Hand-over note after a visit to an indoor filming network.

Their crews film in factories, shops and at weddings, close to people. They want a small camera quadcopter with guarded 2.5-inch propellers (a "cinewhoop"), flown by live video. They fly and mend the machines themselves and will take 3,000 a year.

What they need:
- With aerials but no battery: at most 185 mm long, 175 mm wide and 85 mm high, for doorways and their cases.
- At most 220 g without battery.
- It takes their own four-cell packs: 14.8 V, 70 to 105 g, up to 70 mm long and 30 mm wide, with XT30 plugs.
- Flights of 0.13 h on an 850 mAh pack, at a mean of 96 W. Bursts of 12 N total lift.
- It carries their digital video set: a camera 20 mm wide with two M2 threads a side, 16 mm apart; a transmitter 33.5 mm square and 13 mm high, with M2 threads on a 25.5 mm square; two aerials.
- Camera tilt set by hand, at least from 15 to 35 degrees up. No visible shake in the picture.
- Satellite positioning, 2.4 GHz radio control, and set-up through USB-C.
- Knocks in flight: 20 N sideways on the guards without touching a blade, and 30 N on the nose beside the camera.
- Rough hands: 50 N when the battery is fastened, 30 N at its plug, 20 N at the USB plug.
- Dry, dusty halls, 0 to 40 °C. No rain.
- Crews change propellers on site. A cracked guard is changed at the bench without soldering.

Our side: a general maker with sheet-metal work, turning, casting, milling, plastic and rubber moulding, stamping, wood routing and circuit-board assembly, and suppliers for motors, electronics, fasteners and plating. We don't cut fibre laminates.

# The design

**What it must lift**

At the limits, 220 g plus a 105 g pack weigh 3.2 N, or 0.8 N a rotor. A 63 mm propeller sweeps 0.00312 m², so hovering ideally takes 0.8^1.5 / √(2 × 1.2 × 0.00312) = 8.3 W a rotor, 33 W in all. The mean is 96 W, of which video takes 8 W. Some 38 % of the rest must reach the air, which is plausible. The flight needs 96 × 0.13 = 12.5 Wh; the pack holds 0.85 × 14.8 = 12.6 Wh. There is no reserve.

**Propellers below, battery above**

Four motors hang under one plate and the propellers turn beneath them. With the propellers above the arms, their fast wake would strike the arms; here it leaves freely. The top stays clear for battery and camera.

The video unit lies lowest, between the rings, with the controller over it. Putting the unit on top would let the motors move closer, but would lift a third of the flying weight by 13 mm. Between the rings, the unit sets the motor spacing. Its rounded corner reaches 21.8 mm from the centre, and the belly cover's inner face lies 35.4 mm from each motor axis. Motors on an 82 mm square are 58.0 mm out, which leaves 0.8 mm. On an 80 mm square the unit would foul.

**The plate**

Everything hangs on the top plate. Carbon laminate would be lighter, but we don't cut it. Polycarbonate (2.4 GPa against 71) would have to be 3.1 times as thick for equal stiffness, and would still weigh more. I take 2.5 mm aluminium 7075-T6, milled and anodised.

Full lift is 3 N a motor. On a 24 mm lever to the 8.6 mm strip beside the front window, that is 72 N mm over 9 mm³, or 8 MPa, where 7075-T6 yields near 500. Strength is ample; stiffness and mass decide. Pockets from below leave a 0.8 mm floor where nothing is screwed down.

**Rings that give, but not as far as the blades**

The guard is one polycarbonate moulding: tough, and rigid enough to keep its shape. Four separate rings would each need their own supports; in one piece they brace each other. The tightest tip gap is 2.1 mm. I estimate that 20 N moves the softest ring by 1.3 mm. The bore flares upward as an air intake, which also frees it from the mould, and its outer lip stiffens the ring. Six feet carry the craft. The guard is screwed to both camera plates at the nose, to two standoffs at the tail and to one on each side.

**Motors and current**

Bought 1404 motors of 4600 rpm/V drive the propellers directly. They give 0.00208 N m per ampere, so 8 A gives 0.0166 N m, or 87 W at 50,000 rpm. A lift of 3 N ideally takes 60 W, so the propeller must be 69 % efficient. The lift presses the bell on the inner ring of the nearest ball bearing.

Four motors at 8 A may draw 32 A. The XT30 socket bears 30 A in bursts and 15 A for long, and the controller holds the current to that.

**A camera that floats**

Two 3 mm plates in 7075 stand 24 mm apart inside, around the 20 mm camera. Clamped metal to metal, the camera would take all the plate's vibration. Instead each of its four shoulder screws runs in a silicone grommet. The lower pair is the pivot; the upper pair moves in curved slots that allow 10 to 40 degrees.

The camera's 16.4 g, about 10 mm from the pivot, make 1.6 N mm. The grommets should hold about 150 N mm. I estimate the mount's resonance near 240 Hz, under the 833 × √(0.65 / 3) = 388 Hz at which the rotors turn in a hover with the lightest pack. Both estimates need testing.

**Holding the battery**

The pack lies on a 1 mm rubber pad, under a strap looped round two milled 7075 rails. Each rail's bar is 2.8 mm wide and 2.6 mm high, and its screws stand 36.8 mm apart. With 50 N at its middle and the feet free to tip: 50 × 36.8 / 4 = 460 N mm over 3.15 mm³, or 146 MPa. The plate takes 50 × 18.5 = 925 N mm on two full ribs between its pockets, 5.8 mm³ at the controller's screw holes: at most 160 MPa, or about twice that at the holes' edges, still under 500. Each rail screw takes 25 N, or 12 MPa.

The XT30 socket stands on a small board under the plate. Two screws go up into brass inserts in the rear mount. The inserts are 3 mm across and the plate's holes 2.2 mm, so the push of plugging in lands on metal. Unplugging presses the board's washers against the plate.

**Soft parts at nose and tail**

The hood, rear mount and antenna holder are TPU, so they bend in a crash. The hood carries the satellite module on a 20 degree slope, which is level when the craft flies 20 degrees nose down. The rear mount grips both video aerials, which stand 51 degrees apart.

**Moulds and milling at 3,000 a year**

This volume justifies moulds for the three polycarbonate and three TPU pieces. They ask for even walls and draft. In TPU, side pins form the hood's screw holes, and loose pins the slanted aerial bores. Plate, rails and camera plates are milled, since threads and seats matter there. The pad is die cut.

**Boards and leads**

The controller hangs on silicone grommets, turned 45 degrees, so that each edge faces a motor and its three wires run straight in. Battery and motor leads are soldered from below. Video, satellite, radio and USB leads plug in underneath; the USB plug has five ways, so it fits no other socket.

**Assembly and repair**

Rails and motors go on the plate first, then the controller, whose wires are soldered while its underside is open. USB board, rear mount and battery socket follow, then camera cage, hood and aerials. The guard comes up from below. Receiver and video unit ride on their own covers, with enough spare lead to hang 30 mm down while they are plugged in. Propellers, pad and strap come last.

A propeller has two screws. The guard comes off after eleven, with plugs to pull and nothing to unsolder. A motor needs the iron.

**Check against the brief**

- Size: met. 166 mm long with the camera at 10 degrees, 158 mm wide, 77 mm high, against 185, 175 and 85.
- Mass: met by estimate. My budget was 184 g; the sum comes to about 196 g of the 220 allowed, because of the metal plate.
- Packs: met, with no slack in width. There is 75 mm of length; inside the strap there is 31 mm at the rails, and 30 mm where its loose end lies.
- Flight of 0.13 h: missed if it is to land under power: 12.6 − 12.5 = 0.1 Wh is left, four seconds at 96 W, and then it drops among people. So the controller calls the pilot down at 680 mAh, after 0.68 × 14.8 / 96 = 0.105 h, which leaves 2.5 Wh, or a minute and a half at 96 W, to land. With a smaller pack, or one that wasn't full, the call comes at 3.5 V a cell. Both settings are to be tested along with the mean power, and the crews must still agree to these shorter flights, since a 105 g pack seldom holds much more.
- 12 N lift: not shown. It ideally takes 240 W, 54 % of what the socket's 30 A bring at 14.8 V; at the mean flight's 38 % it is missed. Unless a thrust test shows 54 %, propeller and motor must change.
- Video set: met, with 2 mm on each side of the camera and 0.8 mm at the transmitter's corners.
- Tilt: met, 10 to 40 degrees for 15 to 35.
- Steady picture: to be tested.
- Positioning, radio and USB-C: fitted. The pack hides the sky behind the satellite module to some 50 degrees up; reception is to be tested.
- 20 N on the guards: 1.3 mm estimated against 2.1 mm; to be tested.
- 30 N on the nose: to be tested.
- 50 N on the strap: met in rails, plate and screws; the strap itself is to be tested.
- 30 N at the battery plug: met. 15 N on the 5.5 mm from pin to screw bends the board at about 24 MPa at most; FR4 bears over 300.
- 20 N at the USB plug: two screws hold its board; the solder joints are to be tested.
- 0 to 40 °C: to be tested. The controller has no heat sink and bears full current only in bursts. The transmitter adds 8 W inside its cover; whatever overheats needs a heat sink. The motors are open to dust; if a dusty run harms them, they need screens.
- Repairs: met.

Weak spots still open:
- The arms' first resonance, estimated near 450 Hz, lies within the rotors' range of 388 to 833 Hz, so the propellers must be balanced, and the arms stiffened if the picture shakes.
- At 10 degrees the lens rim stands about 1 mm ahead of its side plates, which must reach further forward to guard it.
- M2 threads in the edges of the 3 mm camera plates leave 0.5 mm of wall; a pull test must show whether the plates need to be thicker.
- Even with a 70 g pack it flies at about 266 g, over the 250 g line that many flight rules draw; the buyer must say whether the crews may.

The rings guard only the sides; fingers can reach the blades from above or below. Finger-proof grilles would take lift that the motors can hardly spare, so this risk stays open: the buyer must say whether crews who film close to people can keep the rules below, or else it needs grilles and stronger motors. A card in each craft's box, not written yet, is to give them: fly it beyond arm's reach of people and never over them, and disarm it before anyone touches it.

design.py (build123d, millimetres) builds the pieces and their assembly, and ends with product, the parts list, where each made piece names the folder of its shop programs. Its other words: bodies: what moves as one, the first standing still; joins: how the copies of a body hold; joints: a tree, each at 0 in the pose drawn; holds_by: the pair that keeps a setting, or hand, or load; stops: copies that meet at the end of a range; cables: drawn only; order: each copy with the way it comes from, and how far; show: about six seconds of the product at work; carries: the load of its use; yearly: how many are made in a year; spec: the ratings, loads, sizes and flows of such a product; drives: what moves each axis; tools: tool points with their payload; balances: it walks, flies, swims or balances. Part 1 of 3:

FILE: design.py
"""2.5-inch pusher cinewhoop: x forward, y left, z up, the floor under the guard's feet."""
import math
from functools import cache

from build123d import *


# ---- Layout
MOTOR_XY = 41
CORNERS = [(1, 1), (1, -1), (-1, -1), (-1, 1)]  # front left, front right, rear right, rear left
MOTORS = [(sx * MOTOR_XY, sy * MOTOR_XY) for sx, sy in CORNERS]
SIDES = (1, -1)
PLATE_Z, PLATE_T = 30.5, 2.5
TOP = PLATE_Z + PLATE_T
DRAFT, SHUT_OFF = 1, 5  # of moulded walls, and of the edges at which a mould's halves shut on each other
GRIP = 0.4  # what is pushed into a thin TPU frame or loop is this much larger than its seat
LEAD_IN = 0.3

# ---- M2 fasteners
M2, M2_PITCH, M2_CLEAR, M2_TAP_DRILL = 2, 0.4, 2.2, 1.6
HEAD_D, HEAD_H, HEAD_KEY = 3.5, 1.2, 1.3
SINK_D, SINK_H, STACK_SCREW = 4.48, 1.24, 14  # ISO 10642
M2_MOULDED = 2.4  # holes in guard and covers take up the scatter of their shrinkage
NUT_AF, NUT_H, LOCK_COLLAR = 4, 1.6, (3.8, 3.2, 0.6)  # ISO 4032; the collar of ISO 10511
INSERT_D, INSERT_L, INSERT_BOSS_D = 3, 4, 6.4
STANDOFF_AF, SIDE_STANDOFF, TAIL_STANDOFF = 4, 20, 10  # hexagon, with square ends that are wider than a screw's head
BUSH, BUSH_FLANGE = (3.2, 1.4), (4.4, 0.3)  # (diameter, height) of the compression limiters in the rear mount's ears
TAP_MOUTH = 2.2  # tapped holes in the camera plates and rails are countersunk to this

# ---- Screw places
MOTOR_PCD = 9  # 14xx motor standard: 4 x M2 on a 9 circle
STACK = 25.5  # whoop standard: 4 x M2 on a 25.5 square, for controller and video unit
SMALL_STACK = 20  # the 20 square of smaller video units
STACK_R = STACK / math.sqrt(2)
RAIL_X, RAIL_Y = 18.4, 18.5
TOWER_Y = 27.2
TAIL_X, TAIL_Y = -65.2, 8.3
CAGE_Y, CAGE_XS, NOSE_X = 13.5, (36.3, 49.3), 73.4
BELLY_X, LID_X = 32.3, -64
SOCKET_X, SOCKET_SCREW_Y = -46.6, 8

# ---- Top plate; outlines are rows of (x, y, corner radius) for the left half
PLATE_NOSE = [(45, 6.5, 2), (48, 10.6, 1.5), (52, 10.6, 1), (52, 16.5, 2), (47, 21.7, 2), (36.6, 23.3, 3.5), (34.6, 28.8, 4)]
ARM_TIP = [(39.3, 34.2, 1.5), (42.6, 34.2, 1.2), (47.8, 39.4, 1.2), (47.8, 42.9, 1), (43.6, 43.6, 2.6), (42.9, 47.8, 1), (39.4, 47.8, 1.2), (34.2, 42.6, 1.2), (34.2, 39.7, 1.5)]
PLATE_EAR = [(11, 21.2, 3.5), (7.2, 25.4, 3), (5.4, 30.3, 1)]
PLATE_TAIL = [(-30.6, 24.2, 4), (-31, 18.4, 2.5), (-45, 13, 6), (-51.8, 11.8, 0.6), (-52, 8, 1.6), (-56.4, 8, 1.6), (-56.8, 11, 0.6), (-68, 11.2, 2.5)]
PLATE_WINDOWS = [[(20.8, 16, 2), (25, 12.5, 2), (28.9, 13.3, 2), (29.1, 21, 1.5), (25.8, 22, 1.5)],
                 [(32, 15.8, 1.5), (43, 16.2, 1.2), (43, 19.2, 1.2), (32, 21.7, 1.8)],
                 [(-32.2, 9.3, 1.1), (-29, 9, 2), (-21, 11, 1.1), (-21, 13.6, 1.1), (-24.3, 14, 2), (-32.2, 12, 1.1)]]
SHAFT_RELIEF = 4.4
SOCKET_CUT, USB_CUT, USB_CUT_X = (5.8, 10.8), (6.4, 8), -57.3  # the wires stand clear of its edges
PLATE_FLOOR = 0.8  # over the pockets in the underside, which take weight off the metal plate
CENTRE_POCKET, NOSE_POCKET = (30, 5), [(42.2, 7, 3), (30, 8.4, 20), (21.2, 11.4, 3)]  # (side, corner radius); outline
TAIL_POCKET = [(-21.2, 7.5, 3), (-42.2, 7.5, 3)]  # it leaves a wall of 1.5 beside the rear windows
RAIL_SEAT, SEAT_PLAY = 0.5, 0.1  # the rails' feet and the camera plates' keys stand in seats
CAGE_KEY, CAGE_KEY_H, CAGE_SLOT = (39.8, 45.8), 0.8, (8.8, 1)  # from x, to x; length and depth of its slot
PEG_X, PEG_D, PEG_H, PEG_HOLE = 4, 1.9, 1.2, 1.5  # a peg on each tower finds the plate
STUD_X, STUD_D, STUD_BARB, STUD_L, STUD_BORE = 36.2, 3, 3.6, 2, 1.5  # a hollow barbed stud holds the hood's rear end

# ---- Guard
RING_Z, DECK_Z, DECK_T, GUARD_PARTING = 11.5, 20, 1.5, 19.2
RING_BORE = [(33.4, RING_Z), (33.65, 17.2, 10), (35.4, DECK_Z)]  # the bell mouth, (radius, z)
RING_BACK = [(34.9, RING_Z), (35.2, 16.2, 3), (37.75, 17.8)]  # it swells into a lip that stiffens the ring
RING_R, RING_FLAT = 37.8, 37.3
WAIST_BLEND, TAIL_BLEND, BLEND_W = 49, 72, 2.8  # radii by which the lip runs on from ring to ring
NOSE_BLEND, NOSE_BLEND_AT, NOSE_BLEND_ARC = 8.2, (83, 22.8), (156, 59)
WAIST_Y, WAIST_R, TAIL_END, TAIL_R = 67.9, 90, 70.3, 150  # the hollow walls between neighbouring rings
WAIST_WALL = (1.9, 1.1)  # thickness at the deck and at the floor
WEB_WINDOW = [(0, 48, 2.6), (7.6, 63.6, 1.5), (-7.6, 63.6, 1.5)]
SIDE_FOOT, INNER_FOOT, INNER_FOOT_ANGLE = (8, 3.8), (5.5, 2.2), 16.5  # half widths at the ring and at the floor
NOSE = [(78, 16, 3), (71.6, 25, 0)]
NOSE_WALL, NOSE_LOW, NOSE_TOP = 1.6, 13.6, 20.7
NOSE_RIB, NOSE_RIB_T = [(71.4, 6, 20), (68.8, 21, 0)], (1.7, 1.4)  # its middle line; thickness at the deck and at the edge
NOSE_WINDOW = [(58.3, 6, 1.5), (65.6, 12.2, 1.5), (69.2, 12.2, 1), (70.3, 6, 20)]
BAY_END, BAY_WALL_TOP, BAY_SLOPE_X, BAY_WALL = 28, 27, 17, 1.4
TOWER = [(30.4, PLATE_Z), (35, 21.6, 5), (41, DECK_Z)]  # outer face, (y, z)
TOWER_ROOM = [(29.4, PLATE_Z - 1.5), (34, 20.2, 5), (41, DECK_Z - DECK_T)]
TOWER_FROM, TOWER_ROOF = 24.8, PLATE_Z - TOWER_ROOM[0][1]
TOWER_SOCKET = (3.6, 1.6)  # half width and depth of the cheeks that keep a side standoff from turning
WIRE_NOTCH, WIRE_NOTCH_Z = 16, 23  # in the bay's wall under each arm
CHANNEL_RIB = (29, 55, 4.3, 1.1, 1.6)  # from x, to x, y, width, height
BOSS_D, BOSS_SEAT = 5.4, 16.4
COAX_HOLE, COAX_HOLE_X = 3, -58.2

# ---- Belly cover and receiver cover
BELLY_Z, BELLY_FLOOR, BELLY_WALL, BELLY_DRAFT = 1.4, 1.6, 1.3, 2
BELLY_ARC, BELLY_LOBES = 33.8, (24.5, 18)  # radius about the motors; centres of the end and side lobes
BELLY_FLAT, BELLY_RAMP, LOBE_T = 19.5, 28.5, 1.5
EAR_W, EAR_T = 11, 1.3
EAR_Z = PLATE_Z - TOWER_ROOF - SIDE_STANDOFF - EAR_T
BELLY_WINDOW, BELLY_BEVEL, BELLY_RECESS = 14, 0.7, 0.6
END_VENT, END_VENT_X, END_VENT_PITCH = (8.6, 1.8), 16.7, 4.5
SIDE_VENT, SIDE_VENT_Y, SIDE_VENT_PITCH = (1.1, 4.6), 13.4, 2.4
LID_T, LID_ARC, LID_FROM, LID_TO = 1.3, 35.3, -35.7, -61.3
LID_TONGUE, LID_STOP = 4, (-37.2, 4.5, 1.3)  # two ribs back its front end: x, inner y, thickness
LID_SLOT, LID_SLOT_AT = (9, 1.4), (-52.3, 4.1)

# ---- Camera plates, in (x, z)
CAGE_T, CAGE_CHAMFER = 3, 0.6
PIVOT, CAMERA_HOLES, TILT, TILT_SWING = (64.5, 26.5), 16, 25, 15
SLOT_SWING = TILT_SWING - 1.1  # the damper's play in the slot gives the rest
HOOD_SCREW = (66.4, 45.3)
CAGE_CREST = [(33.5, 37.2, 0), (45, 40.4, 40), (61.5, 47.7, 8), (70.5, 47.7, 5), (76.6, 41.5, 12), (81.8, 32.4, 10), (80.6, 26.2, 3), (78.2, 24.4, 0)]
CAGE_KEEL = [(76.3, 23.4, 1.2), (76.3, NOSE_TOP, 0.5), (70.5, NOSE_TOP, 0.5), (70.5, 23, 1.2), (60.6, 23, 3), (56.8, 30.4, 8), (54.6, 35, 1.2), (51.6, 35, 1.2), (51.6, TOP, 0.4),
             (CAGE_KEY[1], TOP, 1), (CAGE_KEY[1] - CAGE_KEY_H, TOP - CAGE_KEY_H, 0.4), (CAGE_KEY[0] + CAGE_KEY_H, TOP - CAGE_KEY_H, 0.4), (CAGE_KEY[0], TOP, 1)]
CAGE_WINDOWS = [[(61.4, 35.6, 2), (65.2, 41.4, 3), (70.8, 41.6, 2.5), (70.8, 30.6, 2.5), (67.2, 30.2, 2)],
                [(72.4, 40.8, 1.05), (75.4, 39.4, 2), (78.7, 32.6, 6), (78.1, 27.2, 1.5), (71.2, 25.2, 2), (67.6, 27.2, 1.05), (72.4, 30, 2.5)]]
CAGE_TAP_DEPTH = 5.5

# ---- Camera (20 wide, 2 x M2 a side) about its pivot, x along the lens; and its dampers
CAMERA_W, CAMERA_BACK, CAMERA_FRONT, CAMERA_FINS, CAMERA_TAP = 20, -4, 8, 2, 2.6
LENS_D, LENS_NECK, LENS_GUARD, LENS_FRONT, GLASS_D = 17, 13.4, 19.6, 18, 15.4
LENS_RING = (12, 0.15)  # the step round its front glass
# Each screw runs in a silicone grommet and stops on its own shoulder, so that only silicone touches the plate.
DAMPER_D, DAMPER_NECK, DAMPER_HOLE, DAMPER_L = 5.4, 3.6, 4.2, 6
DAMPER_SQUEEZE = (0.3, 0.15)  # of the inner and the outer flange
SHOULDER_D, SHOULDER_HEAD, SHOULDER_THREAD = 2.5, 4, 2

# ---- Strap rails, in (x, z) above the plate, and strap
RAIL = [(21, -RAIL_SEAT, 0), (21, 3.7, 0), (14.6, 3.7, 1.6), (11.2, 7, 1.5)]
RAIL_ARCH = [(8.8, 4.4, 1.6), (13.2 + RAIL_SEAT, -RAIL_SEAT, 0)]
RAIL_W, RAIL_WAIST, RAIL_WAIST_X, RAIL_END = 4.4, 2.8, 9.6, 1
STRAP_W, STRAP_FOLD = 13, 1.6
STRAP_SEAM = (1.3, 0.4, 0.3)  # the stitching along both edges: distance, width, depth
STRAP_TAB = [(17.9, 42), (18.5, 50), (17, 50.2), (14.6, 42.4)]  # its rounded end, inside the left leg
STRAP_ARCH = [(22.6, 38), (23.4, 45.6), (21, 55), (12.6, 65.2), (0, 69.2)]  # outer face, (y, z)
STRAP_LINING = [(18.4, 48.4), (17.8, 54), (10.8, 62.6), (0, 66)]
PAD = [(14, 2.7, 0.8), (20.6, 2.7, 2), (23.4, 5.4, 3), (24.2, 10.5, 1.6), (10.6, 10.5, 2), (6.8, 7.6, 2), (-23, 7.6, 1.2), (-23.2, 4.8, 1.2), (-15.4, 1.9, 0.8)]
PAD_T = 1

# ---- Hood: sections at x of (y, z) from the crown down to the skirt
HOOD_ROWS = [(52.4, [(8.4, 47.4), (9.6, 46.4), (11.2, 45.4), (11.7, 44.8)]),
             (57.3, [(8.4, 49.2), (12.2, 48.2), (15.5, 48.2), (16.5, 47.2)]),
             (61.5, [(7, 51.6), (12.4, 49.6), (15.5, 49.6), (16.5, 48.6)]),
             (66.5, [(5.4, 54), (12.4, 49.8), (15.5, 49.8), (16.5, 48.8)]),
             (77, [(5.4, 54.6), (12.4, 49.8), (15.5, 49.8), (16.5, 48.8)])]
HOOD_SIDE = [(50, 44.5), (57, 44.5), (60.4, 45.2), (63.3, 45.2), (65.2, 42.6), (74.2, 42.4), (75.8, 43.6), (74, 49.4), (70.4, 57), (50, 57)]  # (x, z)
HOOD_SEAT = 16.5  # where its screws bear
HOOD_ROOM = [(5.2, 52), (10.4, 48.2), (10.6, 39)]  # under the brow, (y, z)
HOOD_WINDOW = [(56.2, 7.6), (59, 10.9), (65, 10.9), (67.6, 5.2)]
HOOD_BEVEL, HOOD_BEVEL_Z = 1, (48, 48.1, 49.9, 52.8)  # round the window, and the height at which it begins at each corner
GPS_AT, GPS_SLOPE = (44.9, 44.8), 20  # middle of the patch antenna's face, (x, z)
GPS_PATCH, GPS_PATCH_H, GPS_BOARD, GPS_BOARD_T, GPS_CAN = 12, 2.6, 14.6, 1, (11, 1.6)
GPS_ROOF = [(37.2, 8.4), (34, 9.6)]  # rear edge and half width, at the roof and at the plate
GPS_LEDGE = [(33.8, 37.4), (45, 41), (54, 45.2)]  # (x, z)
GPS_BEVEL = 1
GPS_TOE, GPS_TOE_H = 49.5, 8  # the holder's front end, between the camera plates: x on the plate, and its height

# ---- Rear mount and antennas
MOUNT_RIDGE = [(-68, 38.5), (-50, 39.6), (-43.4, 39.6, 1), (-42.2, TOP)]  # (x, z)
MOUNT_RIDGE_W = (6.45, 6.2, 1)  # half width at the plate and at the top, chamfer
MOUNT_FOOT = [(-42.1, 7.5, 3), (-45.6, 12.9, 2), (-49.6, 12.9, 2), (-52.5, 11.6, 3), (-62, 11, 1.5), (-63.2, 5, 0.5)]
MOUNT_SHOULDER, MOUNT_SHOULDER_Z = [(-43.2, 6.5, 3), (-46, 10.6, 2), (-49.2, 10.6, 2), (-52, 8.6, 3), (-60, 7.4, 1.2), (-61.4, 4, 0.5)], 38
MOUNT_EAR_D, MOUNT_EAR_T = 5.6, 1.2
MOUNT_GROOVE = (-63.5, -52, 2.6, 1, 0.5)  # from x, to x, pitch, width, depth
SLEEVE_AT, SLEEVE_LEAN, SLEEVE_D, SLEEVE_R, SLEEVE_L = (-55.4, 11.6), 37.5, 7.2, 1.6, 12  # six-sided, with round corners
STEM_D, STEM_FROM = 3.2, 1.6
STEM_BORE, STEM_MOUTH, PLUG_WAY = 3.25, 0.5, 2.4  # the bore guides the stem to a shoulder; its lead's plug passes on through
STEM_GRIP = (2.9, 3)  # diameter and length of the land that holds it: a thumb seats it, and a hand draws it out
CROWN_NOTCHES, CROWN_NOTCH, CROWN_FLUTE = 6, (1.4, 0.6), (2.4, 9, 0.3)  # round the antenna's crown (width, depth) and down two sides (width, length, depth)
ANTENNA = [(1.6, 32.2), (2.8, 32.6), (2.8, 34.4), (5.6, 35, 1), (7, 37.2, 1), (7, 38.2), (6.7, 38.4), (7, 38.6), (6.4, 50.8, 1.4)]  # (radius, length)
DIPOLE_AT, DIPOLE_LEAN, DIPOLE_STEM = (-80.2, 14.6), 48, 8  # (x, z)
DIPOLE = [(2.4, 0), (2.4, 3), (2, 10.5), (2, 14), (1.6, 19.5), (1.2, 19.6), (1.2, 26.2)]  # (radius, y)
LOOP_Y, LOOP_D, LOOP_BORE, LOOP_W = 12.3, 7.2, 2 * DIPOLE[2][0] - GRIP, 2.8
HOLDER_D, HOLDER_BORE, HOLDER_WEB_T, HOLDER_WEB_TOP = 6.8, 4.7, 1.6, 27.6
HOLDER_ARM = [(-67.4, 5, 25), (-77.9, 12.3, 16.9)]  # from the web to the loop
HOLDER_ARM_W, HOLDER_ARM_H = 1.9, 3

# ---- Motor 1404, from its mounting face toward the propeller
BELL_D, BELL_FROM, BELL_TO, SEAT, SEAT_D = 18.4, 3.6, 10, 11.4, 7.6
BASE_T, BASE_R, TUBE_D, TUBE_L = 2.5, 6.3, 5.6, 8.6
STATOR_D, STATOR_FROM, STATOR_H, TEETH, MAGNETS = 14, 4.3, 4, 9, 12
YOKE_D, MAGNET_D, AIR_GAP = 17.4, 16.4, 0.2
SHAFT_D, SHAFT_OUT = 1.5, 4
BEARING_D, BEARING_W, BEARING_RACE, BEARING_ZS = 4, 2, 2.5, (1.2, 6.6)  # 681XZZ
LEAD_SLEEVE = (13.5, 4.8, 1.8)  # length from the axis, width, height

# ---- Propeller: sections at x of (trailing y, leading y, rise, thickness, middle z)
PROP_D, HUB_D, HUB_H, PROP_SCREWS, BLADES = 63, 9.4, 5, 5, 3  # T-mount standard: 1.5 shaft, 2 x M2 at 5
BLADE = [(2, -3.2, 3.4, 2.4, 2.6, 2.5), (5, -2.4, 5.8, 3.4, 1.8, 2.5), (8.5, -1.8, 8.8, 4.1, 1.2, 2.5), (14, -1.1, 10.3, 3.9, 0.85, 2.5), (20.5, -1, 9.5, 3, 0.65, 2.55),
         (26.5, -1.7, 7.9, 2.2, 0.5, 2.6), (32.5, -3.1, 5.7, 1.7, 0.4, 2.65)]  # it flares into the hub
BLADE_EDGE, BLADE_CAMBER = 0.12, 0.04
BLADE_ANGLES = (73, 52, 1, 2)

# ---- Electronics
BOARD, BOARD_T, BOARD_R, BOARD_HOLE = 37, 1.6, 4.6, 3
BOARD_TAB = (41, 14, 0.9)  # a tab on each edge carries a motor's pads: size over the tabs, width, corner radius
GROMMET_D, GROMMET_H = 4.6, 6
BOARD_Z = PLATE_Z - NUT_H - (GROMMET_H + BOARD_T) / 2
MOTOR_PAD_U, MOTOR_PAD_PITCH, POWER_PAD, POWER_HOLE = 18.7, 4.4, (16.2, 8.6), 2.5  # all soldered from below
PLUGS = {"video": (0, -14.6), "gps": (14.6, 0), "receiver": (-14.6, 0), "usb": (0, 14.6)}  # JST SH sockets under the board
PLUG_H, PLUG_PITCH = 4.3, 1
VTX, VTX_H, VTX_R, VTX_TAP = 33.5, 13, 4.5, 5
VTX_AERIAL, VTX_AERIAL_SIZE = (-12.5, 6.6), (2.2, 1.3)  # all its sockets are on top: two U.FL for the antennas
VTX_CAMERA, VTX_CAMERA_SIZE = (14, 4.2), (3, 5.6, 1.8)  # one for the camera's lead
VTX_LEAD, VTX_LEAD_SIZE = (-2.5, -12), (8, 4, 2.9)  # and a JST SH for the six-wire lead
XT30, XT30_H, XT30_PITCH, XT30_PIN, XT30_TAIL = (5.2, 10.2), 10, 5, 2, 1.6  # XT30 standard
CARRIER = [(6.4, 4.5, 0.6), (10.6, 4.5, 0.8), (10.6, 10.8, 1.5), (-3.5, 10.8, 2)]  # the capacitor lies between its prongs
CARRIER_LEAD, CARRIER_CAP = (6.5, 7.6), 4.4  # pads on its underside: no joint faces the plate
CARRIER_T, SPACER_D, SPACER_T = 1.6, 5, 0.8  # nylon washers keep its copper off the plate
CARRIER_Z = PLATE_Z - SPACER_T - CARRIER_T
CAP_D, CAP_L, CAP_PITCH, CAP_WIRE, CAP_LEG = 8, 11.5, 3.5, 0.6, 3.6
CAP_PLACE = Pos(SOCKET_X + CARRIER_CAP + CAP_LEG - 1, 0, CARRIER_Z - CAP_WIRE / 2)
STAKING = (9, 7)  # the bed of adhesive between the capacitor and the plate
USB_BOARD = [(5.8, 8.8, 1.2), (0.6, 8.8, 1.2), (0.6, 5.4, 1), (-5.8, 5.4, 0.6)]
USB_SCREW = (3.3, 6.4)  # two screws through its shoulders bear the plug's forces
USB_BOARD_T, USB_X, USB_SHELL = 1, -61.2, (8.94, 3.26)  # USB-C standard shell
USB_MOUTH, USB_DEEP = -68.2, 7.3
USB_AT = USB_MOUTH + USB_DEEP / 2 - USB_X  # the socket's middle on its board
USB_LEGS, USB_LEG_Y, USB_PEG = [(-1.05, 1.2), (3.13, 1.7)], 4.32, (2.6, 2.89, 0.65)  # legs (x, slot length) and pegs of the 16-pin receptacle
USB_LEAD_X, USB_LEAD_PITCH, USB_LEAD_HOLE = 4.7, 1.6, 0.6
RECEIVER, RECEIVER_X = (17, 10, 2.8), -49.5
RECEIVER_AERIAL_X, RECEIVER_LOOP = -56.6, (-45, 3)  # its U.FL socket, on top; x and radius of the turn in its antenna's lead
WIRE_D, PHASE_D, POWER_D, COAX_D, CAMERA_LEAD_D = 0.6, 1.3, 2.3, 1.1, 1.6  # 30, 24 and 16 AWG; the coaxial leads

UP, DOWN = (Align.CENTER, Align.CENTER, Align.MIN), (Align.CENTER, Align.CENTER, Align.MAX)
FLIP = Rot(180, 0, 0)


def lean(height, angle=DRAFT):
    return height * math.tan(math.radians(angle))


def polar(radius, angle):
    return radius * math.cos(math.radians(angle)), radius * math.sin(math.radians(angle))


def both_y(half):
    """A row of points and its mirror image in y, as one closed outline."""
    return [*half, *((p[0], -p[1], *p[2:]) for p in reversed(half) if p[1])]


def other_x(row):
    return [(-p[0], *p[1:]) for p in reversed(row)]


def both_x(half):
    return [*half, *other_x([p for p in half if p[0]])]


def outline(points, plane=Plane.XY):
    """The face inside a closed row of (x, y) or (x, y, corner radius)."""
    at, corners = [Vector(p[0], p[1]) for p in points], []
    for k, p in enumerate(points):
        back, on = (at[k - 1] - at[k]).normalized(), (at[(k + 1) % len(at)] - at[k]).normalized()
        radius, half = p[2] if len(p) > 2 else 0, math.radians(back.get_angle(on)) / 2
        reach = radius / math.tan(half)
        corners.append((at[k] + back * reach, at[k] + (back + on).normalized() * (radius / math.sin(half) - radius) if radius else None, at[k] + on * reach))
    edges = []
    for k, ((a, mid, b), following) in enumerate(zip(corners, corners[1:] + corners[:1])):
        assert (following[0] - b).dot(at[(k + 1) % len(at)] - at[k]) > 1e-3, f"no room for the radius at {points[k]}"
        edges += ([Edge.make_three_point_arc(a, mid, b)] if mid else []) + [Edge.make_line(b, following[0])]
    face = Face(Wire(edges))
    return plane * (face if face.normal_at().Z > 0 else -face)


def slab(x, y, length, width, radius):
    """A rectangle with round corners about (x, y)."""
    return outline([(x + sx * length / 2, y + sy * width / 2, radius) for sx, sy in CORNERS])


def hexagon(across_flats):
    return [polar(across_flats / math.sqrt(3), a) for a in range(0, 360, 60)]


def turned(rows):
    """A solid of revolution about z from a closed row of (radius, z)."""
    return Solid.revolve(outline(rows, Plane.XZ), 360, Axis.Z)


def prism(points, plane, half):
    """An outline drawn through, half to each side of its plane."""
    return Solid.extrude(outline(points, plane.offset(-half)), plane.z_dir * 2 * half)


def frustum(low, z0, high, z1):
    return Solid.make_loft([outline(p, Plane.XY.offset(z)).outer_wire() for p, z in ((low, z0), (high, z1))], ruled=True)


def pocket(x0, x1, half, z0, z1, angle=DRAFT):
    """A box that narrows from z0 to z1 by the draft."""
    d = lean(abs(z1 - z0), angle)
    return frustum(both_y([(x1, half), (x0, half)]), z0, both_y([(x1 - d, half - d), (x0 + d, half - d)]), z1)


def taper(x, y, d, z0, z1, angle=DRAFT):
    """A round boss or core of diameter d at z0 that narrows to z1."""
    return Solid.make_cone(d / 2, d / 2 - lean(abs(z1 - z0), angle), abs(z1 - z0), Plane((x, y, z0), z_dir=(0, 0, z1 - z0)))


# ---------------------------------------------------------------- frame

def plate_outline():
    return both_y(PLATE_NOSE + ARM_TIP + PLATE_EAR + other_x(PLATE_EAR) + other_x(ARM_TIP) + PLATE_TAIL)


def plate_holes():
    motors = [(x + dx, y + dy) for x, y in MOTORS for dx, dy in (polar(MOTOR_PCD / 2, a) for a in range(0, 360, 90))]
    left = [(RAIL_X, RAIL_Y), (-RAIL_X, RAIL_Y), (0, TOWER_Y), (TAIL_X, TAIL_Y), (SOCKET_X, SOCKET_SCREW_Y), *((x, CAGE_Y) for x in CAGE_XS)]
    return motors + both_y(left)


STACK_HOLES = [polar(STACK_R, a) for a in range(0, 360, 90)]
USB_TAPS = both_y([(USB_X + USB_SCREW[0], USB_SCREW[1])])
PEGS = both_y([(PEG_X, TOWER_Y)])


def plate_windows():
    windows = [outline([(x, side * y, r) for x, y, r in window]) for window in PLATE_WINDOWS for side in SIDES]
    return windows + [slab(SOCKET_X, 0, *SOCKET_CUT, 1.1), slab(USB_CUT_X, 0, *USB_CUT, 1.5)]


def plate_pockets():
    side, radius = CENTRE_POCKET
    return [slab(0, 0, side, side, radius), outline(both_y(NOSE_POCKET)), outline(both_y(TAIL_POCKET))]


def plate_seats():
    """The seats in the plate's top, each with its depth."""
    heel, toe = RAIL_ARCH[1][0] - RAIL_SEAT - 1, RAIL[0][0] + SEAT_PLAY / 2
    rails = [(slab(sx * (heel + toe) / 2, sy * RAIL_Y, toe - heel, RAIL_W + SEAT_PLAY, 1.05), RAIL_SEAT) for sx, sy in CORNERS]
    return rails + [(slab(sum(CAGE_KEY) / 2, side * CAGE_Y, CAGE_SLOT[0], CAGE_T + SEAT_PLAY, 1.05), CAGE_SLOT[1]) for side in SIDES]


def make_top_plate():
    with BuildPart() as plate:
        with BuildSketch():
            add(outline(plate_outline()))
            add(plate_windows(), mode=Mode.SUBTRACT)
        extrude(amount=PLATE_T)
        with BuildSketch():
            add(plate_pockets())
        extrude(amount=PLATE_T - PLATE_FLOOR, mode=Mode.SUBTRACT)
        for seat, depth in plate_seats():
            with BuildSketch(Plane.XY.offset(PLATE_T)):
                add(seat)
            extrude(amount=-depth, mode=Mode.SUBTRACT)
        with Locations(Plane.XY.offset(PLATE_T)):
            with Locations(*plate_holes()):
                Hole(M2_CLEAR / 2)
            with Locations(*MOTORS):
                Hole(SHAFT_RELIEF / 2)
            with Locations(*USB_TAPS):
                Hole(M2 / 2)
            with Locations((STUD_X, 0)):
                Hole(STUD_D / 2)
            with Locations(*STACK_HOLES):
                CounterSinkHole(M2_CLEAR / 2, SINK_D / 2, counter_sink_angle=90)
        with Locations(*PEGS):
            Cylinder(M2_CLEAR / 2, PEG_HOLE, align=UP, mode=Mode.SUBTRACT)
    return plate.part


@cache
def ring_solid(bore):
    """One ring of the guard, or the bell mouth inside it."""
    if bore:
        rest = [(RING_BORE[2][0] + lean(12), DECK_Z + 12), (0, DECK_Z + 12), (0, -1), (RING_BORE[0][0] + lean(RING_Z + 1), -1)]
    else:
        rest = [(RING_FLAT, DECK_Z), (RING_R, GUARD_PARTING), *RING_BACK[::-1]]
    with BuildPart() as ring:
        with BuildSketch(Plane.XZ):
            add(outline(RING_BORE + rest))
        revolve(axis=Axis.Z)
    return ring.part


def lip_blend(centre, radius, start, sweep):
    """A length of lip that curves about a centre outside the guard."""
    under = DECK_Z - DECK_T
    with BuildPart() as blend:
        with BuildSketch(Plane.XZ.rotated((0, 0, start))):
            add(outline([(radius + 0.03, under), (radius, GUARD_PARTING), (radius + RING_R - RING_FLAT, DECK_Z), (radius + BLEND_W, DECK_Z), (radius + BLEND_W, under)]))
        revolve(axis=Axis.Z, revolution_arc=sweep)
    return Pos(*centre) * blend.part


def ring_blend(radius):
    """The lip between the two left rings; it dips 0.1 into each."""
    reach = radius + RING_R - 0.1
    half = math.degrees(math.asin(MOTOR_XY / reach))
    return lip_blend((0, MOTOR_XY + polar(reach, half)[0]), radius, 270 - half, 2 * half)


def hollow_wall(reach, radius, span, foot=None):
    """The wall that bridges two rings: it crosses +y at reach and curves about a centre outside."""
    top, low = WAIST_WALL
    slim = (top - low) / 2
    with BuildPart() as wall:
        with BuildSketch(Plane.YZ):
            add(outline([(reach - 0.6, DECK_Z), (reach, GUARD_PARTING), (reach - slim, 0), (reach - top + slim, 0), (reach - top, GUARD_PARTING), (reach - top, DECK_Z)]))
        revolve(axis=Axis((0, reach + radius, 0), (0, 0, 1)))
        keep = [(span, DECK_Z + 1), (span, RING_Z)] + ([(foot[0], RING_Z, 2.5), (foot[1], 0, 1.8)] if foot else [])
        add(prism(both_x(keep), Plane.XZ.offset(-reach), 10), mode=Mode.INTERSECT)
    return wall.part


def inner_foot():
    """A fin under a ring's wall, about the ring's axis, on its -y side."""
    slim = lean(RING_Z)
    with BuildPart() as foot:
        with BuildSketch(Plane.XZ):
            add(outline([RING_BORE[0], (RING_BORE[0][0] + slim, 0), (RING_BACK[0][0] - slim, 0), RING_BACK[0]]))
        revolve(axis=Axis.Z)
        add(prism(both_x([(INNER_FOOT[0], RING_Z), (INNER_FOOT[1], 0, 1.8)]), Plane.XZ.offset(MOTOR_XY - 7), 5), mode=Mode.INTERSECT)
    return foot.part


def bay_solid(inset):
    """The bay between the four rings above the deck, with a tower on each side; inset gives the room in it."""
    tower = TOWER_ROOM + [(TOWER_ROOM[-1][0], DECK_Z - 3)] if inset else TOWER
    with BuildPart() as bay:
        add(prism(both_x(tower), Plane.YZ, BAY_END))
        for x, y in MOTORS:
            add(taper(x, y, 2 * (RING_BORE[2][0] + inset + lean(12) + 0.1), DECK_Z + 12, DECK_Z - 4), mode=Mode.SUBTRACT)
    return bay.part


def bay_crown():
    """What is kept of the bay's walls: low under the arms, full height at the towers."""
    with BuildPart() as crown:
        add(prism(both_x([(BAY_END, DECK_Z - 4), (BAY_END, DECK_Z), (BAY_SLOPE_X, BAY_WALL_TOP)]), Plane.XZ, 42))
        for side in SIDES:
            add(prism([(side * (TOWER_FROM - 1.4), BAY_WALL_TOP), (side * TOWER_FROM, PLATE_Z), (side * 42, PLATE_Z), (side * 42, BAY_WALL_TOP)], Plane.YZ, 14))
        for turn in range(45, 360, 90):
            add(pocket(15, 30, WIRE_NOTCH / 2 + 0.5, BAY_WALL_TOP + 1, WIRE_NOTCH_Z, 6).rotate(Axis.Z, turn), mode=Mode.SUBTRACT)
    return crown.part


def tower_cheek():
    """One of two under the left tower's roof: its funnel-shaped notch takes a corner of the standoff."""
    (half, deep), roof = TOWER_SOCKET, PLATE_Z - TOWER_ROOF
    def plan(play, slim):
        corner, reach = (STANDOFF_AF + play) / math.sqrt(3), 1.5 - slim
        flank = corner - lean(reach, 30)
        return [(flank, -reach), (half - slim, -reach), (half - slim, 3.4), (flank, 3.4), (flank, reach), (corner, 0)]
    return Pos(0, TOWER_Y) * frustum(plan(0.1, 0), roof + 0.1, plan(0.1 + 2 * LEAD_IN, lean(deep)), roof - deep)


def insert_bore(beyond):
    """The seat of a heat-set insert, from z = 0 up: lead-in, shoulder, and room for the screw's tip."""
    r = INSERT_D / 2
    return turned([(0, 0), (r + LEAD_IN, 0), (r, LEAD_IN), (r, INSERT_L), *([(M2_CLEAR / 2, INSERT_L), (M2_CLEAR / 2, INSERT_L + beyond)] if beyond else []), (0, INSERT_L + beyond)])


def guard_bosses():
    """Places of the bosses: those that take a screw from below, and those with an insert."""
    through = [(x, side * y, top) for x, y, top in ((NOSE_X, CAGE_Y, NOSE_TOP), (TAIL_X, TAIL_Y, PLATE_Z - TAIL_STANDOFF)) for side in SIDES]
    return through, [(BELLY_X, RING_Z), (-BELLY_X, RING_Z), (LID_X, RING_Z + LID_T)]


@cache
def make_guard():
    under = DECK_Z - DECK_T
    through, inserts = guard_bosses()
    with BuildPart() as guard:
        # deck between the rings, with the side webs' windows and the window under the camera
        with BuildSketch(Plane.XY.offset(under)):
            Rectangle(44, 2 * WAIST_Y + 6)
            add(outline(both_y([(NOSE[0][0] - 0.7, NOSE[0][1] - 0.3, 2.5), (NOSE[1][0] - 0.7, NOSE[1][1] - 0.3), (-TAIL_END - 2, NOSE[1][1] - 0.3)])))
            with Locations(*((0, side * (WAIST_Y + WAIST_R)) for side in SIDES)):
                Circle(WAIST_R + 1, mode=Mode.SUBTRACT)
            with Locations((-TAIL_END - TAIL_R, 0)):
                Circle(TAIL_R + 1, mode=Mode.SUBTRACT)
            with Locations(*MOTORS):
                Circle(RING_FLAT - 0.4, mode=Mode.SUBTRACT)
            for side in SIDES:
                add(outline([(x, side * y, r) for x, y, r in WEB_WINDOW]), mode=Mode.SUBTRACT)
            add(outline(both_y(NOSE_WINDOW)), mode=Mode.SUBTRACT)
            with Locations((COAX_HOLE_X, 0)):
                Circle(COAX_HOLE / 2, mode=Mode.SUBTRACT)
        extrude(amount=DECK_T)
        # side walls with their feet, tail wall, nose bar and its cross rib
        waist = hollow_wall(WAIST_Y, WAIST_R, 24, SIDE_FOOT)
        add([waist, waist.rotate(Axis.Z, 180), hollow_wall(TAIL_END, TAIL_R, 27).rotate(Axis.Z, 90)])
        add(nose_bar())
        waist, nose = ring_blend(WAIST_BLEND), lip_blend(NOSE_BLEND_AT, NOSE_BLEND, *NOSE_BLEND_ARC)
        add([waist, waist.rotate(Axis.Z, 180), ring_blend(TAIL_BLEND).rotate(Axis.Z, 90), nose, nose.mirror(Plane.XZ)])
        root, edge = (both_y([(x + t / 2, y, r) for x, y, r in NOSE_RIB] + [(x - t / 2, y, r) for x, y, r in NOSE_RIB[::-1]]) for t in NOSE_RIB_T)
        add(frustum(edge, NOSE_LOW, root, under + 0.5))
        # bay walls and towers
        add(bay_solid(0) & bay_crown())
        for x, y, top in through:
            add(taper(x, y, BOSS_D, under + 0.5, BOSS_SEAT))
            add(taper(x, y, BOSS_D, under + 0.5, top))
        for x, z in inserts:
            add(taper(x, 0, INSERT_BOSS_D, under + 0.5, z))
        x0, x1, y, wide, high = CHANNEL_RIB
        with Locations(*(((x0 + x1) / 2, side * y, DECK_Z - 0.5) for side in SIDES)):
            Box(x1 - x0, wide, high + 0.5, align=UP)
        x, y, thick = LID_STOP
        for side in SIDES:
            add(Pos(0, side * (y + 1.2)) * pocket(x - thick / 2, x + thick / 2, 1.2, under + 0.5, RING_Z + LID_T, 0.6))
        # the four rings, and the fins under them
        for x, y in MOTORS:
            add(taper(x, y, 2 * RING_BACK[0][0] - 1.2, DECK_Z + 0.1, RING_Z - 1), mode=Mode.SUBTRACT)
            add(Pos(x, y) * ring_solid(True), mode=Mode.SUBTRACT)
        fin = inner_foot()
        for sx, sy in CORNERS:
            with Locations((sx * MOTOR_XY, sy * MOTOR_XY)):
                add(ring_solid(False))
                add(fin.rotate(Axis.Z, 90 - 90 * sy + sx * sy * INNER_FOOT_ANGLE))
        add(bay_solid(BAY_WALL), mode=Mode.SUBTRACT)
        cheeks = [tower_cheek(), tower_cheek().mirror(Plane.YZ)]
        add(cheeks + [cheek.rotate(Axis.Z, 180) for cheek in cheeks])
        with Locations(*((x, y, PLATE_Z) for x, y in PEGS)):
            add(turned([(0, 0), (PEG_D / 2, 0), (PEG_D / 2, PEG_H - LEAD_IN), (PEG_D / 2 - LEAD_IN, PEG_H), (0, PEG_H)]))
        with Locations(*((x, y, 0) for x, y, _ in through), *((0, side * TOWER_Y, 0) for side in SIDES)):
            Cylinder(M2_MOULDED / 2, TOP, align=UP, mode=Mode.SUBTRACT)
        with Locations(*((x, 0, z) for x, z in inserts)):
            add(insert_bore(1.6), mode=Mode.SUBTRACT)
    return guard.part


def nose_bar():
    def plan(back):
        (x0, y0, r), (x1, y1, _) = NOSE
        return both_y([(x0 - back, y0 - back * 0.3, r - back), (x1 - back * 1.2, y1), (60, y1)])
    slim = lean(GUARD_PARTING - NOSE_LOW, 2)
    with BuildPart() as bar:
        add(frustum(plan(slim), NOSE_LOW, plan(0), GUARD_PARTING))
        add(frustum(plan(0), GUARD_PARTING, plan(0.6), DECK_Z))
        add(frustum(plan(NOSE_WALL - slim), NOSE_LOW, plan(NOSE_WALL), DECK_Z), mode=Mode.SUBTRACT)
    return bar.part


def belly_plan(inset):
    """Four hollow arcs under the rings, joined by four lobes."""
    r, (end, side) = BELLY_ARC + inset, BELLY_LOBES
    motor = Vector(MOTOR_XY, MOTOR_XY)
    a, b = (motor + (Vector(c) - motor).normalized() * r for c in ((end, 0), (0, side)))
    tips = end + (Vector(end, 0) - a).length, side + (Vector(0, side) - b).length
    mid = MOTOR_XY - r / math.sqrt(2)
    with BuildSketch() as plan:
        with BuildLine():
            for sx, sy in CORNERS:
                ThreePointArc((sx * a.X, sy * a.Y), (sx * mid, sy * mid), (sx * b.X, sy * b.Y))
            for s in SIDES:
                ThreePointArc((s * a.X, a.Y), (s * tips[0], 0), (s * a.X, -a.Y))
                ThreePointArc((b.X, s * b.Y), (0, s * tips[1]), (-b.X, s * b.Y))
        make_face()
    return plan.sketch.face()


@cache
def belly_solid(room):
    """The belly cover's outer body, or the room in it."""
    w = BELLY_WALL * room
    floor, shift = BELLY_Z + BELLY_FLOOR * room, 0.3 * room
    ramp = [(BELLY_FLAT - shift, floor, 2.5 - w), (BELLY_RAMP - 2 * shift, RING_Z - LOBE_T + LOBE_T * room + 0.3 * room, 0 if room else 3), (40, RING_Z - LOBE_T + (LOBE_T + 0.3) * room), (40, RING_Z + 2)]
    wall = Solid.make_loft([(Pos(0, 0, z) * belly_plan(w + lean(RING_Z - z, BELLY_DRAFT))).outer_wire() for z in (0, RING_Z)], ruled=True)
    mouth = BELLY_FLAT + 0.3 - w
    cheeks = prism([(mouth, 0), (41, 0), (41, RING_Z), (mouth + lean(RING_Z, SHUT_OFF if room else DRAFT), RING_Z)], Plane.XZ, EAR_W)  # inside, their ends lean back
    with BuildPart() as body:
        add(prism(both_x(ramp), Plane.XZ, 40))
        add(prism(both_x(ramp), Plane.YZ, 40), mode=Mode.INTERSECT)
        for turn in (90, 270):  # the ears lie in a channel on each side
            outer, inner = EAR_W / 2 + BELLY_WALL, EAR_W / 2
            add(pocket(BELLY_FLAT, 40, inner if room else outer, RING_Z + 1, EAR_Z + EAR_T * room).rotate(Axis.Z, turn))
            add((cheeks & pocket(mouth - 1, 41, outer if room else inner, 0, EAR_Z + EAR_T * room)).rotate(Axis.Z, turn), mode=Mode.SUBTRACT)
        add(wall, mode=Mode.INTERSECT)
    return body.part


VTX_HOLES = [(sx * STACK / 2, sy * STACK / 2) for sx, sy in CORNERS]
BELLY_SCREWS = [(side * BELLY_X, 0, RING_Z - LOBE_T) for side in SIDES] + [(0, side * TOWER_Y, EAR_Z) for side in SIDES]


def make_belly_cover():
    with BuildPart() as cover:
        add(belly_solid(False))
        add(belly_solid(True), mode=Mode.SUBTRACT)
        with BuildSketch():
            RectangleRounded(BELLY_WINDOW, BELLY_WINDOW, 1.5)
            with GridLocations(2 * END_VENT_X, END_VENT_PITCH, 2, 3):
                RectangleRounded(*END_VENT, 0.6)
            with GridLocations(SIDE_VENT_PITCH, 2 * SIDE_VENT_Y, 6, 2):
                RectangleRounded(*SIDE_VENT, 0.4)
            for square in (STACK, SMALL_STACK):
                with GridLocations(square, square, 2, 2):
                    Circle(M2_MOULDED / 2)
            with Locations(*(p[:2] for p in BELLY_SCREWS)):
                Circle(M2_MOULDED / 2)
        extrude(amount=RING_Z, mode=Mode.SUBTRACT)
        wide, narrow = ([(sx * (BELLY_WINDOW / 2 + more), sy * (BELLY_WINDOW / 2 + more), 1.5 + more) for sx, sy in CORNERS] for more in (BELLY_BEVEL, 0))
        add(frustum(wide, BELLY_Z, narrow, BELLY_Z + BELLY_BEVEL), mode=Mode.SUBTRACT)
        for turn in (90, 270):  # mouths of the channels, for air and the memory card
            add(pocket(BELLY_FLAT - 1.6, BELLY_FLAT + 0.7, EAR_W / 2 - 0.05, 0, RING_Z).rotate(Axis.Z, turn), mode=Mode.SUBTRACT)
        with BuildSketch(Plane.XY.offset(BELLY_Z)):
            with PolarLocations((STACK + SMALL_STACK) / 2 / math.sqrt(2), 4, 45):
                SlotCenterToCenter((STACK - SMALL_STACK) / math.sqrt(2), HEAD_D + 0.9)
        extrude(amount=BELLY_RECESS, mode=Mode.SUBTRACT)
    return cover.part


def make_receiver_cover():
    with BuildPart() as lid:
        with BuildSketch():
            with Locations(((LID_FROM + LID_TO + LID_TONGUE) / 2, 0)):
                RectangleRounded(LID_FROM + LID_TONGUE - LID_TO, 21, 1)
            with Locations(*MOTORS):
                Circle(LID_ARC, mode=Mode.SUBTRACT)
            with Locations((LID_X + 1.5, 0)):
                SlotCenterToCenter(3, BOSS_D)
            with Locations((-BELLY_X, 0)):  # leaves two tongues that lie on the belly cover
                Circle(-LID_FROM - BELLY_X, mode=Mode.SUBTRACT)
            with Locations((LID_X, 0)):
                Circle(M2_MOULDED / 2, mode=Mode.SUBTRACT)
            with Locations(*both_y([LID_SLOT_AT])):
                SlotOverall(*LID_SLOT, mode=Mode.SUBTRACT)
        extrude(amount=LID_T)
        with BuildSketch() as panel:  # the sunk panel inside its border
            with Locations(((LID_FROM + LID_TO) / 2, 0)):
                Rectangle(LID_FROM - LID_TO - 2.4, 21)
            with Locations(*MOTORS):
                Circle(LID_ARC + 1.1, mode=Mode.SUBTRACT)
            fillet(panel.vertices(), 0.8)
        extrude(amount=0.3, mode=Mode.SUBTRACT)
    return lid.part


def clamp_screw_at(tilt):
    dx, dz = polar(CAMERA_HOLES, 90 + tilt)
    return PIVOT[0] + dx, PIVOT[1] + dz


CAGE_TAPS = [(CAGE_XS[0], TOP, 5), (CAGE_XS[1], TOP, CAGE_TAP_DEPTH), (NOSE_X, NOSE_TOP, 5.5)]  # x, z of the mouth, depth


@cache
def make_camera_plate_right():
    """Its middle plane is y = 0, its outer face looks to -y."""
    with BuildPart() as plate:
        with BuildSketch(Plane.XZ):
            add(outline(CAGE_CREST + [(CAGE_CREST[k][0], NOSE_TOP - 2) for k in (-1, 0)]))
        extrude(amount=CAGE_T / 2, both=True)
        chamfer(plate.faces().sort_by(Axis.Y)[0].edges().sort_by(Axis.Z)[-1], CAGE_CHAMFER)  # it runs along the whole crest
        with BuildSketch(Plane.XZ):
            add(outline([CAGE_CREST[-1], *CAGE_KEEL, (30, TOP), (30, 15), (80, 15)]))
            for window in CAGE_WINDOWS:
                add(outline(window))
            with Locations(PIVOT):
                Circle(DAMPER_HOLE / 2)
            with Locations(HOOD_SCREW):
                Circle(M2 / 2)
            SlotArc(Edge.make_three_point_arc(*(clamp_screw_at(TILT + k * SLOT_SWING) for k in (-1, 0, 1))), DAMPER_HOLE)
        extrude(amount=CAGE_T, both=True, mode=Mode.SUBTRACT)
        for x, z, depth in CAGE_TAPS:
            with Locations((x, 0, z)):
                Cylinder(M2 / 2, depth, align=UP, mode=Mode.SUBTRACT)
    return plate.part

def make_camera_plate_left():
    with BuildPart() as plate:
        add(make_camera_plate_right())
        mirror(about=Plane.XZ, mode=Mode.REPLACE)
    return plate.part


def rail_outline():
    return both_x(RAIL)[1:] + other_x(RAIL_ARCH) + RAIL_ARCH + RAIL[:1]


def make_strap_rail():
    x, w, step = RAIL[0][0], RAIL_W / 2, (RAIL_W - RAIL_WAIST) / 2
    plan = [(x, w - RAIL_END), (x - RAIL_END, w), (RAIL_WAIST_X + step, w), (RAIL_WAIST_X, w - step)]
    with BuildPart() as rail:
        with BuildSketch(Plane.XZ):
            add(outline(rail_outline()))
        extrude(amount=w, both=True)
        with BuildSketch(Plane.XY.offset(-RAIL_SEAT)):
            add(outline(both_y(both_x(plan))))
            with GridLocations(2 * RAIL_X, 0, 2, 1):
                Circle(M2 / 2, mode=Mode.SUBTRACT)
        extrude(amount=10, mode=Mode.INTERSECT)
    return rail.part


def make_battery_pad():
    with BuildPart() as pad:
        with BuildSketch():
            add(outline(both_y(PAD)))
        extrude(amount=PAD_T)
    return pad.part


def make_strap():
    bar_low, bar_top = TOP + RAIL_ARCH[0][1], TOP + RAIL[-1][1]
    inner = RAIL_Y - RAIL_WAIST / 2
    with BuildPart() as strap:
        with BuildSketch(Plane.YZ):
            with BuildLine():
                Spline(*both_x(STRAP_ARCH))
                Spline(*both_x([(inner - STRAP_FOLD, bar_low), (inner - STRAP_FOLD + 0.6, bar_top + 3), *STRAP_LINING]))
                for side in SIDES:
                    ThreePointArc((side * STRAP_ARCH[0][0], STRAP_ARCH[0][1]), (side * (RAIL_Y + 0.4), bar_low - STRAP_FOLD - 0.6), (side * (inner - STRAP_FOLD), bar_low))
            make_face()
            for side in SIDES:  # each end is folded back round its rail
                eye = [(inner, bar_low), (inner + RAIL_WAIST, bar_low), (inner + RAIL_WAIST + 0.6, bar_top + 5), (inner, bar_top)]
                add(outline([(side * y, z) for y, z in eye]), mode=Mode.SUBTRACT)
        extrude(amount=STRAP_W / 2, both=True)
        gap, wide, deep = STRAP_SEAM
        with BuildSketch(*(Plane.YZ.offset(side * (STRAP_W / 2 - gap)) for side in SIDES)):
            with BuildLine():
                Spline(*both_x(STRAP_ARCH))
            trace(line_width=2 * deep)
        extrude(amount=wide / 2, both=True, mode=Mode.SUBTRACT)
        low, high = STRAP_TAB[0][1], STRAP_TAB[2][1]
        add(prism(STRAP_TAB, Plane.YZ, STRAP_W) & prism(both_x([(STRAP_W / 2 - 0.4, low + 0.5, 3), (STRAP_W / 2 - 0.4, high + 1)]), Plane.XZ, 25))
    return strap.part


# ---------------------------------------------------------------- soft mounts

GPS_PLACE = Pos(GPS_AT[0], 0, GPS_AT[1]) * Rot(0, -GPS_SLOPE, 0)


def roof_z(x):
    return GPS_AT[1] + (x - GPS_AT[0]) * math.tan(math.radians(GPS_SLOPE))


def gps_toe():
    return [(GPS_TOE, TOP), (GPS_TOE + lean(GPS_TOE_H, SHUT_OFF), TOP + GPS_TOE_H)]


@cache
def hood_rooms():
    """What is hollow under the hood: the GPS pocket, the camera's room, and the seats of the two camera plates."""
    seat = GPS_PATCH_H / math.cos(math.radians(GPS_SLOPE))
    x0, x1 = GPS_AT[0] - 6.5, GPS_AT[0] + 9
    with BuildPart() as gps:
        add(prism([(30, 30), (60, 30), (60, roof_z(60) - seat), (30, roof_z(30) - seat)], Plane.XZ, 12))
        add(pocket(x0, x1, GPS_BOARD / 2 + 0.05, 30, 46), mode=Mode.INTERSECT)
    with BuildPart() as camera:
        add(prism(both_x(HOOD_ROOM), Plane.YZ.offset(65), 16))
        add(prism([(48.6, 39), (54.4, 45), (58, 46.6), (66.5, 52.2), (82, 52.2), (82, 39)], Plane.XZ, 16), mode=Mode.INTERSECT)
    with BuildPart() as seats:
        for side in SIDES:
            slot = [(CAGE_Y - CAGE_T / 2 - 0.2, 30), (CAGE_Y + CAGE_T / 2 + 0.2, 30), (CAGE_Y + CAGE_T / 2 - 0.05, 52), (CAGE_Y - CAGE_T / 2 + 0.05, 52)]
            add(prism([(side * y, z) for y, z in slot], Plane.YZ.offset(65), 20))
        add(prism([(33.5, 30), *CAGE_CREST[:5], CAGE_CREST[5][:2], (CAGE_CREST[5][0], 30)], Plane.XZ, 16), mode=Mode.INTERSECT)
    clamp = pocket(GPS_TOE - 1, 65.5, CAGE_Y, 30, 45.6)  # the dampers swing here
    return [gps.part, camera.part, *seats.part.solids(), clamp & prism([*gps_toe(), (57, 45.4), (70, 45.4), (70, TOP)], Plane.XZ, 16)]


@cache
def hood_body():
    (roof_x, roof_w), (foot_x, foot_w) = GPS_ROOF
    end, gap = 54, CAGE_Y - CAGE_T / 2 - 0.22
    with BuildPart() as hood:
        # the faceted brow over the camera
        skirt = lambda row: row + [(row[-1][0] + lean(row[-1][1] - 41, 2), 41)]
        add(Solid.make_loft([outline(both_x(skirt(row)), Plane.YZ.offset(x)).outer_wire() for x, row in HOOD_ROWS], ruled=True))
        add(prism(HOOD_SIDE, Plane.XZ, 20), mode=Mode.INTERSECT)
        # the GPS holder behind it, and its ledges along the camera plates
        roof = prism([(foot_x, TOP), (roof_x, roof_z(roof_x), 1.2), (end, roof_z(end)), (end, 43), (GPS_TOE, TOP)], Plane.XZ, 12)
        bevels = prism(both_x([(roof_w + 3, -20), (roof_w + 3, -3 - GPS_BEVEL), (roof_w - GPS_BEVEL - 1, 1)]), Plane.YZ, 20).moved(GPS_PLACE)
        add(roof & prism(both_x([(foot_w + 0.6, TOP), (roof_w - 0.3, 49)]), Plane.YZ.offset(45), 15) & bevels)
        ledge = prism([(GPS_LEDGE[0][0] - 0.3, TOP), *GPS_LEDGE, (end, 43), (GPS_TOE, TOP)], Plane.XZ, 13)
        add(ledge & prism(both_x([(gap, TOP), (gap - 0.3, 49)]), Plane.YZ.offset(45), 15))
    return hood.part


def hood_pins(d, start, length):
    return [Solid.make_cylinder(d / 2, length, Plane((HOOD_SCREW[0], side * start, HOOD_SCREW[1]), z_dir=(0, side, 0))) for side in SIDES]


def gps_window():
    """It grips the patch antenna."""
    with BuildPart() as window:
        with BuildSketch(Plane(GPS_PLACE).offset(1)):
            RectangleRounded(GPS_PATCH - GRIP, GPS_PATCH - GRIP, 0.8)
        extrude(amount=-GPS_PATCH_H - 1.2)
    return window.part


def hood_window():
    """The opening over the camera, with its bevelled rim."""
    def rim(more, heights):
        half = [(x + (more if x > 62 else -more) * (1 if y < 10 else 0.4), y + more * (1 if y > 10 else 0.4), z) for (x, y), z in zip(HOOD_WINDOW, heights)]
        return Wire.make_polygon(both_y(half))
    return Solid.make_loft([rim(0, [44] * 4), rim(0.15, HOOD_BEVEL_Z), rim(0.15 + 2 * HOOD_BEVEL, [z + 2 * HOOD_BEVEL for z in HOOD_BEVEL_Z]), rim(0.4 + 2 * HOOD_BEVEL, [58] * 4)], ruled=True)


def hood_stud():
    r, catch = STUD_D / 2 - 0.05, TOP - PLATE_FLOOR
    return Pos(STUD_X, 0) * turned([(0, TOP), (r, TOP), (r, catch), (STUD_BARB / 2, catch), (STUD_BARB / 2, catch - 0.4), (r - 0.1, catch - STUD_L), (0, catch - STUD_L)])


def stud_core():
    return taper(STUD_X, 0, STUD_BORE, TOP - PLATE_FLOOR - STUD_L, TOP + 1.5)


def make_hood():
    with BuildPart() as hood:
        add(hood_body())
        for room in hood_rooms():
            add(room, mode=Mode.SUBTRACT)
        add(hood_window(), mode=Mode.SUBTRACT)
        add(gps_window(), mode=Mode.SUBTRACT)
        add(hood_pins(M2_CLEAR, CAGE_Y, 5) + hood_pins(HEAD_D + 0.3, HOOD_SEAT, 2), mode=Mode.SUBTRACT)
        add(hood_stud())
        add(stud_core(), mode=Mode.SUBTRACT)
    return hood.part


def sleeve_plane(side):
    """Its z runs up an antenna from the top of the plate; its x lies level."""
    dx, dy = polar(math.sin(math.radians(SLEEVE_LEAN)), 135)
    return Plane((SLEEVE_AT[0], side * SLEEVE_AT[1], TOP), x_dir=(side, 1, 0), z_dir=(dx, side * dy, math.cos(math.radians(SLEEVE_LEAN))))


def mount_rooms():
    """Pockets under the rear mount: the USB board, its shell and its screws' heads, and the inserts of the socket's screws."""
    with BuildPart() as board:
        with BuildSketch(Plane((USB_X, 0, TOP + USB_BOARD_T))):
            add(outline(both_y(USB_BOARD)))
            offset(amount=0.1)
        extrude(amount=-USB_BOARD_T - 0.1)
    shell = pocket(USB_MOUTH - 1, USB_X + USB_BOARD[0][0], USB_SHELL[0] / 2 + 0.15, TOP - 0.1, TOP + USB_BOARD_T + USB_SHELL[1] + 0.05)
    heads = [taper(x, y, HEAD_D + 0.7, TOP + 0.5, TOP + USB_BOARD_T + HEAD_H + 0.2) for x, y in USB_TAPS]
    return [board.part, shell, *heads, *(Pos(SOCKET_X, side * SOCKET_SCREW_Y, TOP) * insert_bore(0) for side in SIDES)]


def sleeve_bore(side):
    """From the top: a funnel, the stem's guide, its grip and shoulder, and the way on for the lead."""
    r, grip, land = STEM_BORE / 2, STEM_GRIP[0] / 2, STEM_FROM + STEM_GRIP[1]
    rows = [(0, -3), (PLUG_WAY / 2, -3), (PLUG_WAY / 2, STEM_FROM), (grip, STEM_FROM), (grip, land), (r, land + 2 * LEAD_IN), (r, SLEEVE_L - STEM_MOUTH), (r + STEM_MOUTH, SLEEVE_L), (0, SLEEVE_L)]
    return sleeve_plane(side) * turned(rows)


def make_rear_mount():
    low, high, edge = MOUNT_RIDGE_W
    crown = MOUNT_RIDGE[1][1]
    x0, x1, pitch, wide, deep = MOUNT_GROOVE
    ridge = [(MOUNT_RIDGE[0][0] - 0.15, TOP), *MOUNT_RIDGE]
    slope = math.degrees(math.atan2(crown - MOUNT_RIDGE[0][1], MOUNT_RIDGE[1][0] - MOUNT_RIDGE[0][0]))
    with BuildPart() as mount:
        add(prism(ridge, Plane.XZ, 8))
        add(prism(both_x([(low, TOP), (high, crown - 2 * edge), (high - 2 * edge, crown + 0.4)]), Plane.YZ.offset(-55), 15), mode=Mode.INTERSECT)
        add(frustum(both_y(MOUNT_FOOT), TOP, both_y(MOUNT_SHOULDER), MOUNT_SHOULDER_Z))
        with BuildSketch(Plane.XY.offset(TOP)):
            with Locations((TAIL_X, 0)):
                SlotCenterToCenter(2 * TAIL_Y, MOUNT_EAR_D, rotation=90)
        extrude(amount=MOUNT_EAR_T)
        with BuildSketch(Plane.XY.offset(MOUNT_SHOULDER_Z - 0.5)):  # collar round the battery socket
            with Locations((SOCKET_X - 0.1, 0)):
                RectangleRounded(XT30[0] + 2, XT30[1] + 2.2, 2)
        extrude(amount=crown + 0.4 - MOUNT_SHOULDER_Z + 0.5)
        for side in SIDES:
            with BuildSketch(sleeve_plane(side).offset(-3)):
                add(outline([(*polar(SLEEVE_D / 2, a), SLEEVE_R) for a in range(0, 360, 60)]))
            extrude(amount=SLEEVE_L + 3)
        split(bisect_by=Plane.XY.offset(TOP))
        with BuildSketch(Plane((MOUNT_RIDGE[0][0], 0, MOUNT_RIDGE[0][1])).rotated((0, -slope, 0))):
            with Locations(((x0 + x1) / 2 - MOUNT_RIDGE[0][0], 0)), GridLocations(0, pitch, 1, 3):
                SlotOverall(x1 - x0, wide)
        extrude(amount=deep, both=True, mode=Mode.SUBTRACT)
        for room in mount_rooms():
            add(room, mode=Mode.SUBTRACT)
        with BuildSketch(Plane.XY.offset(TOP)):
            with Locations((SOCKET_X, 0)):
                RectangleRounded(XT30[0] - 0.1, XT30[1] - 0.1, 1)
        extrude(amount=10, taper=-0.6, mode=Mode.SUBTRACT)
        for side in SIDES:
            add(sleeve_bore(side), mode=Mode.SUBTRACT)
            add(taper(TAIL_X, side * TAIL_Y, BUSH_FLANGE[0] + 0.5, TOP + 8, TOP + MOUNT_EAR_T), mode=Mode.SUBTRACT)
            with Locations((TAIL_X, side * TAIL_Y, TOP)):
                Cylinder(BUSH[0] / 2 - 0.05, MOUNT_EAR_T, align=UP, mode=Mode.SUBTRACT)
    return mount.part
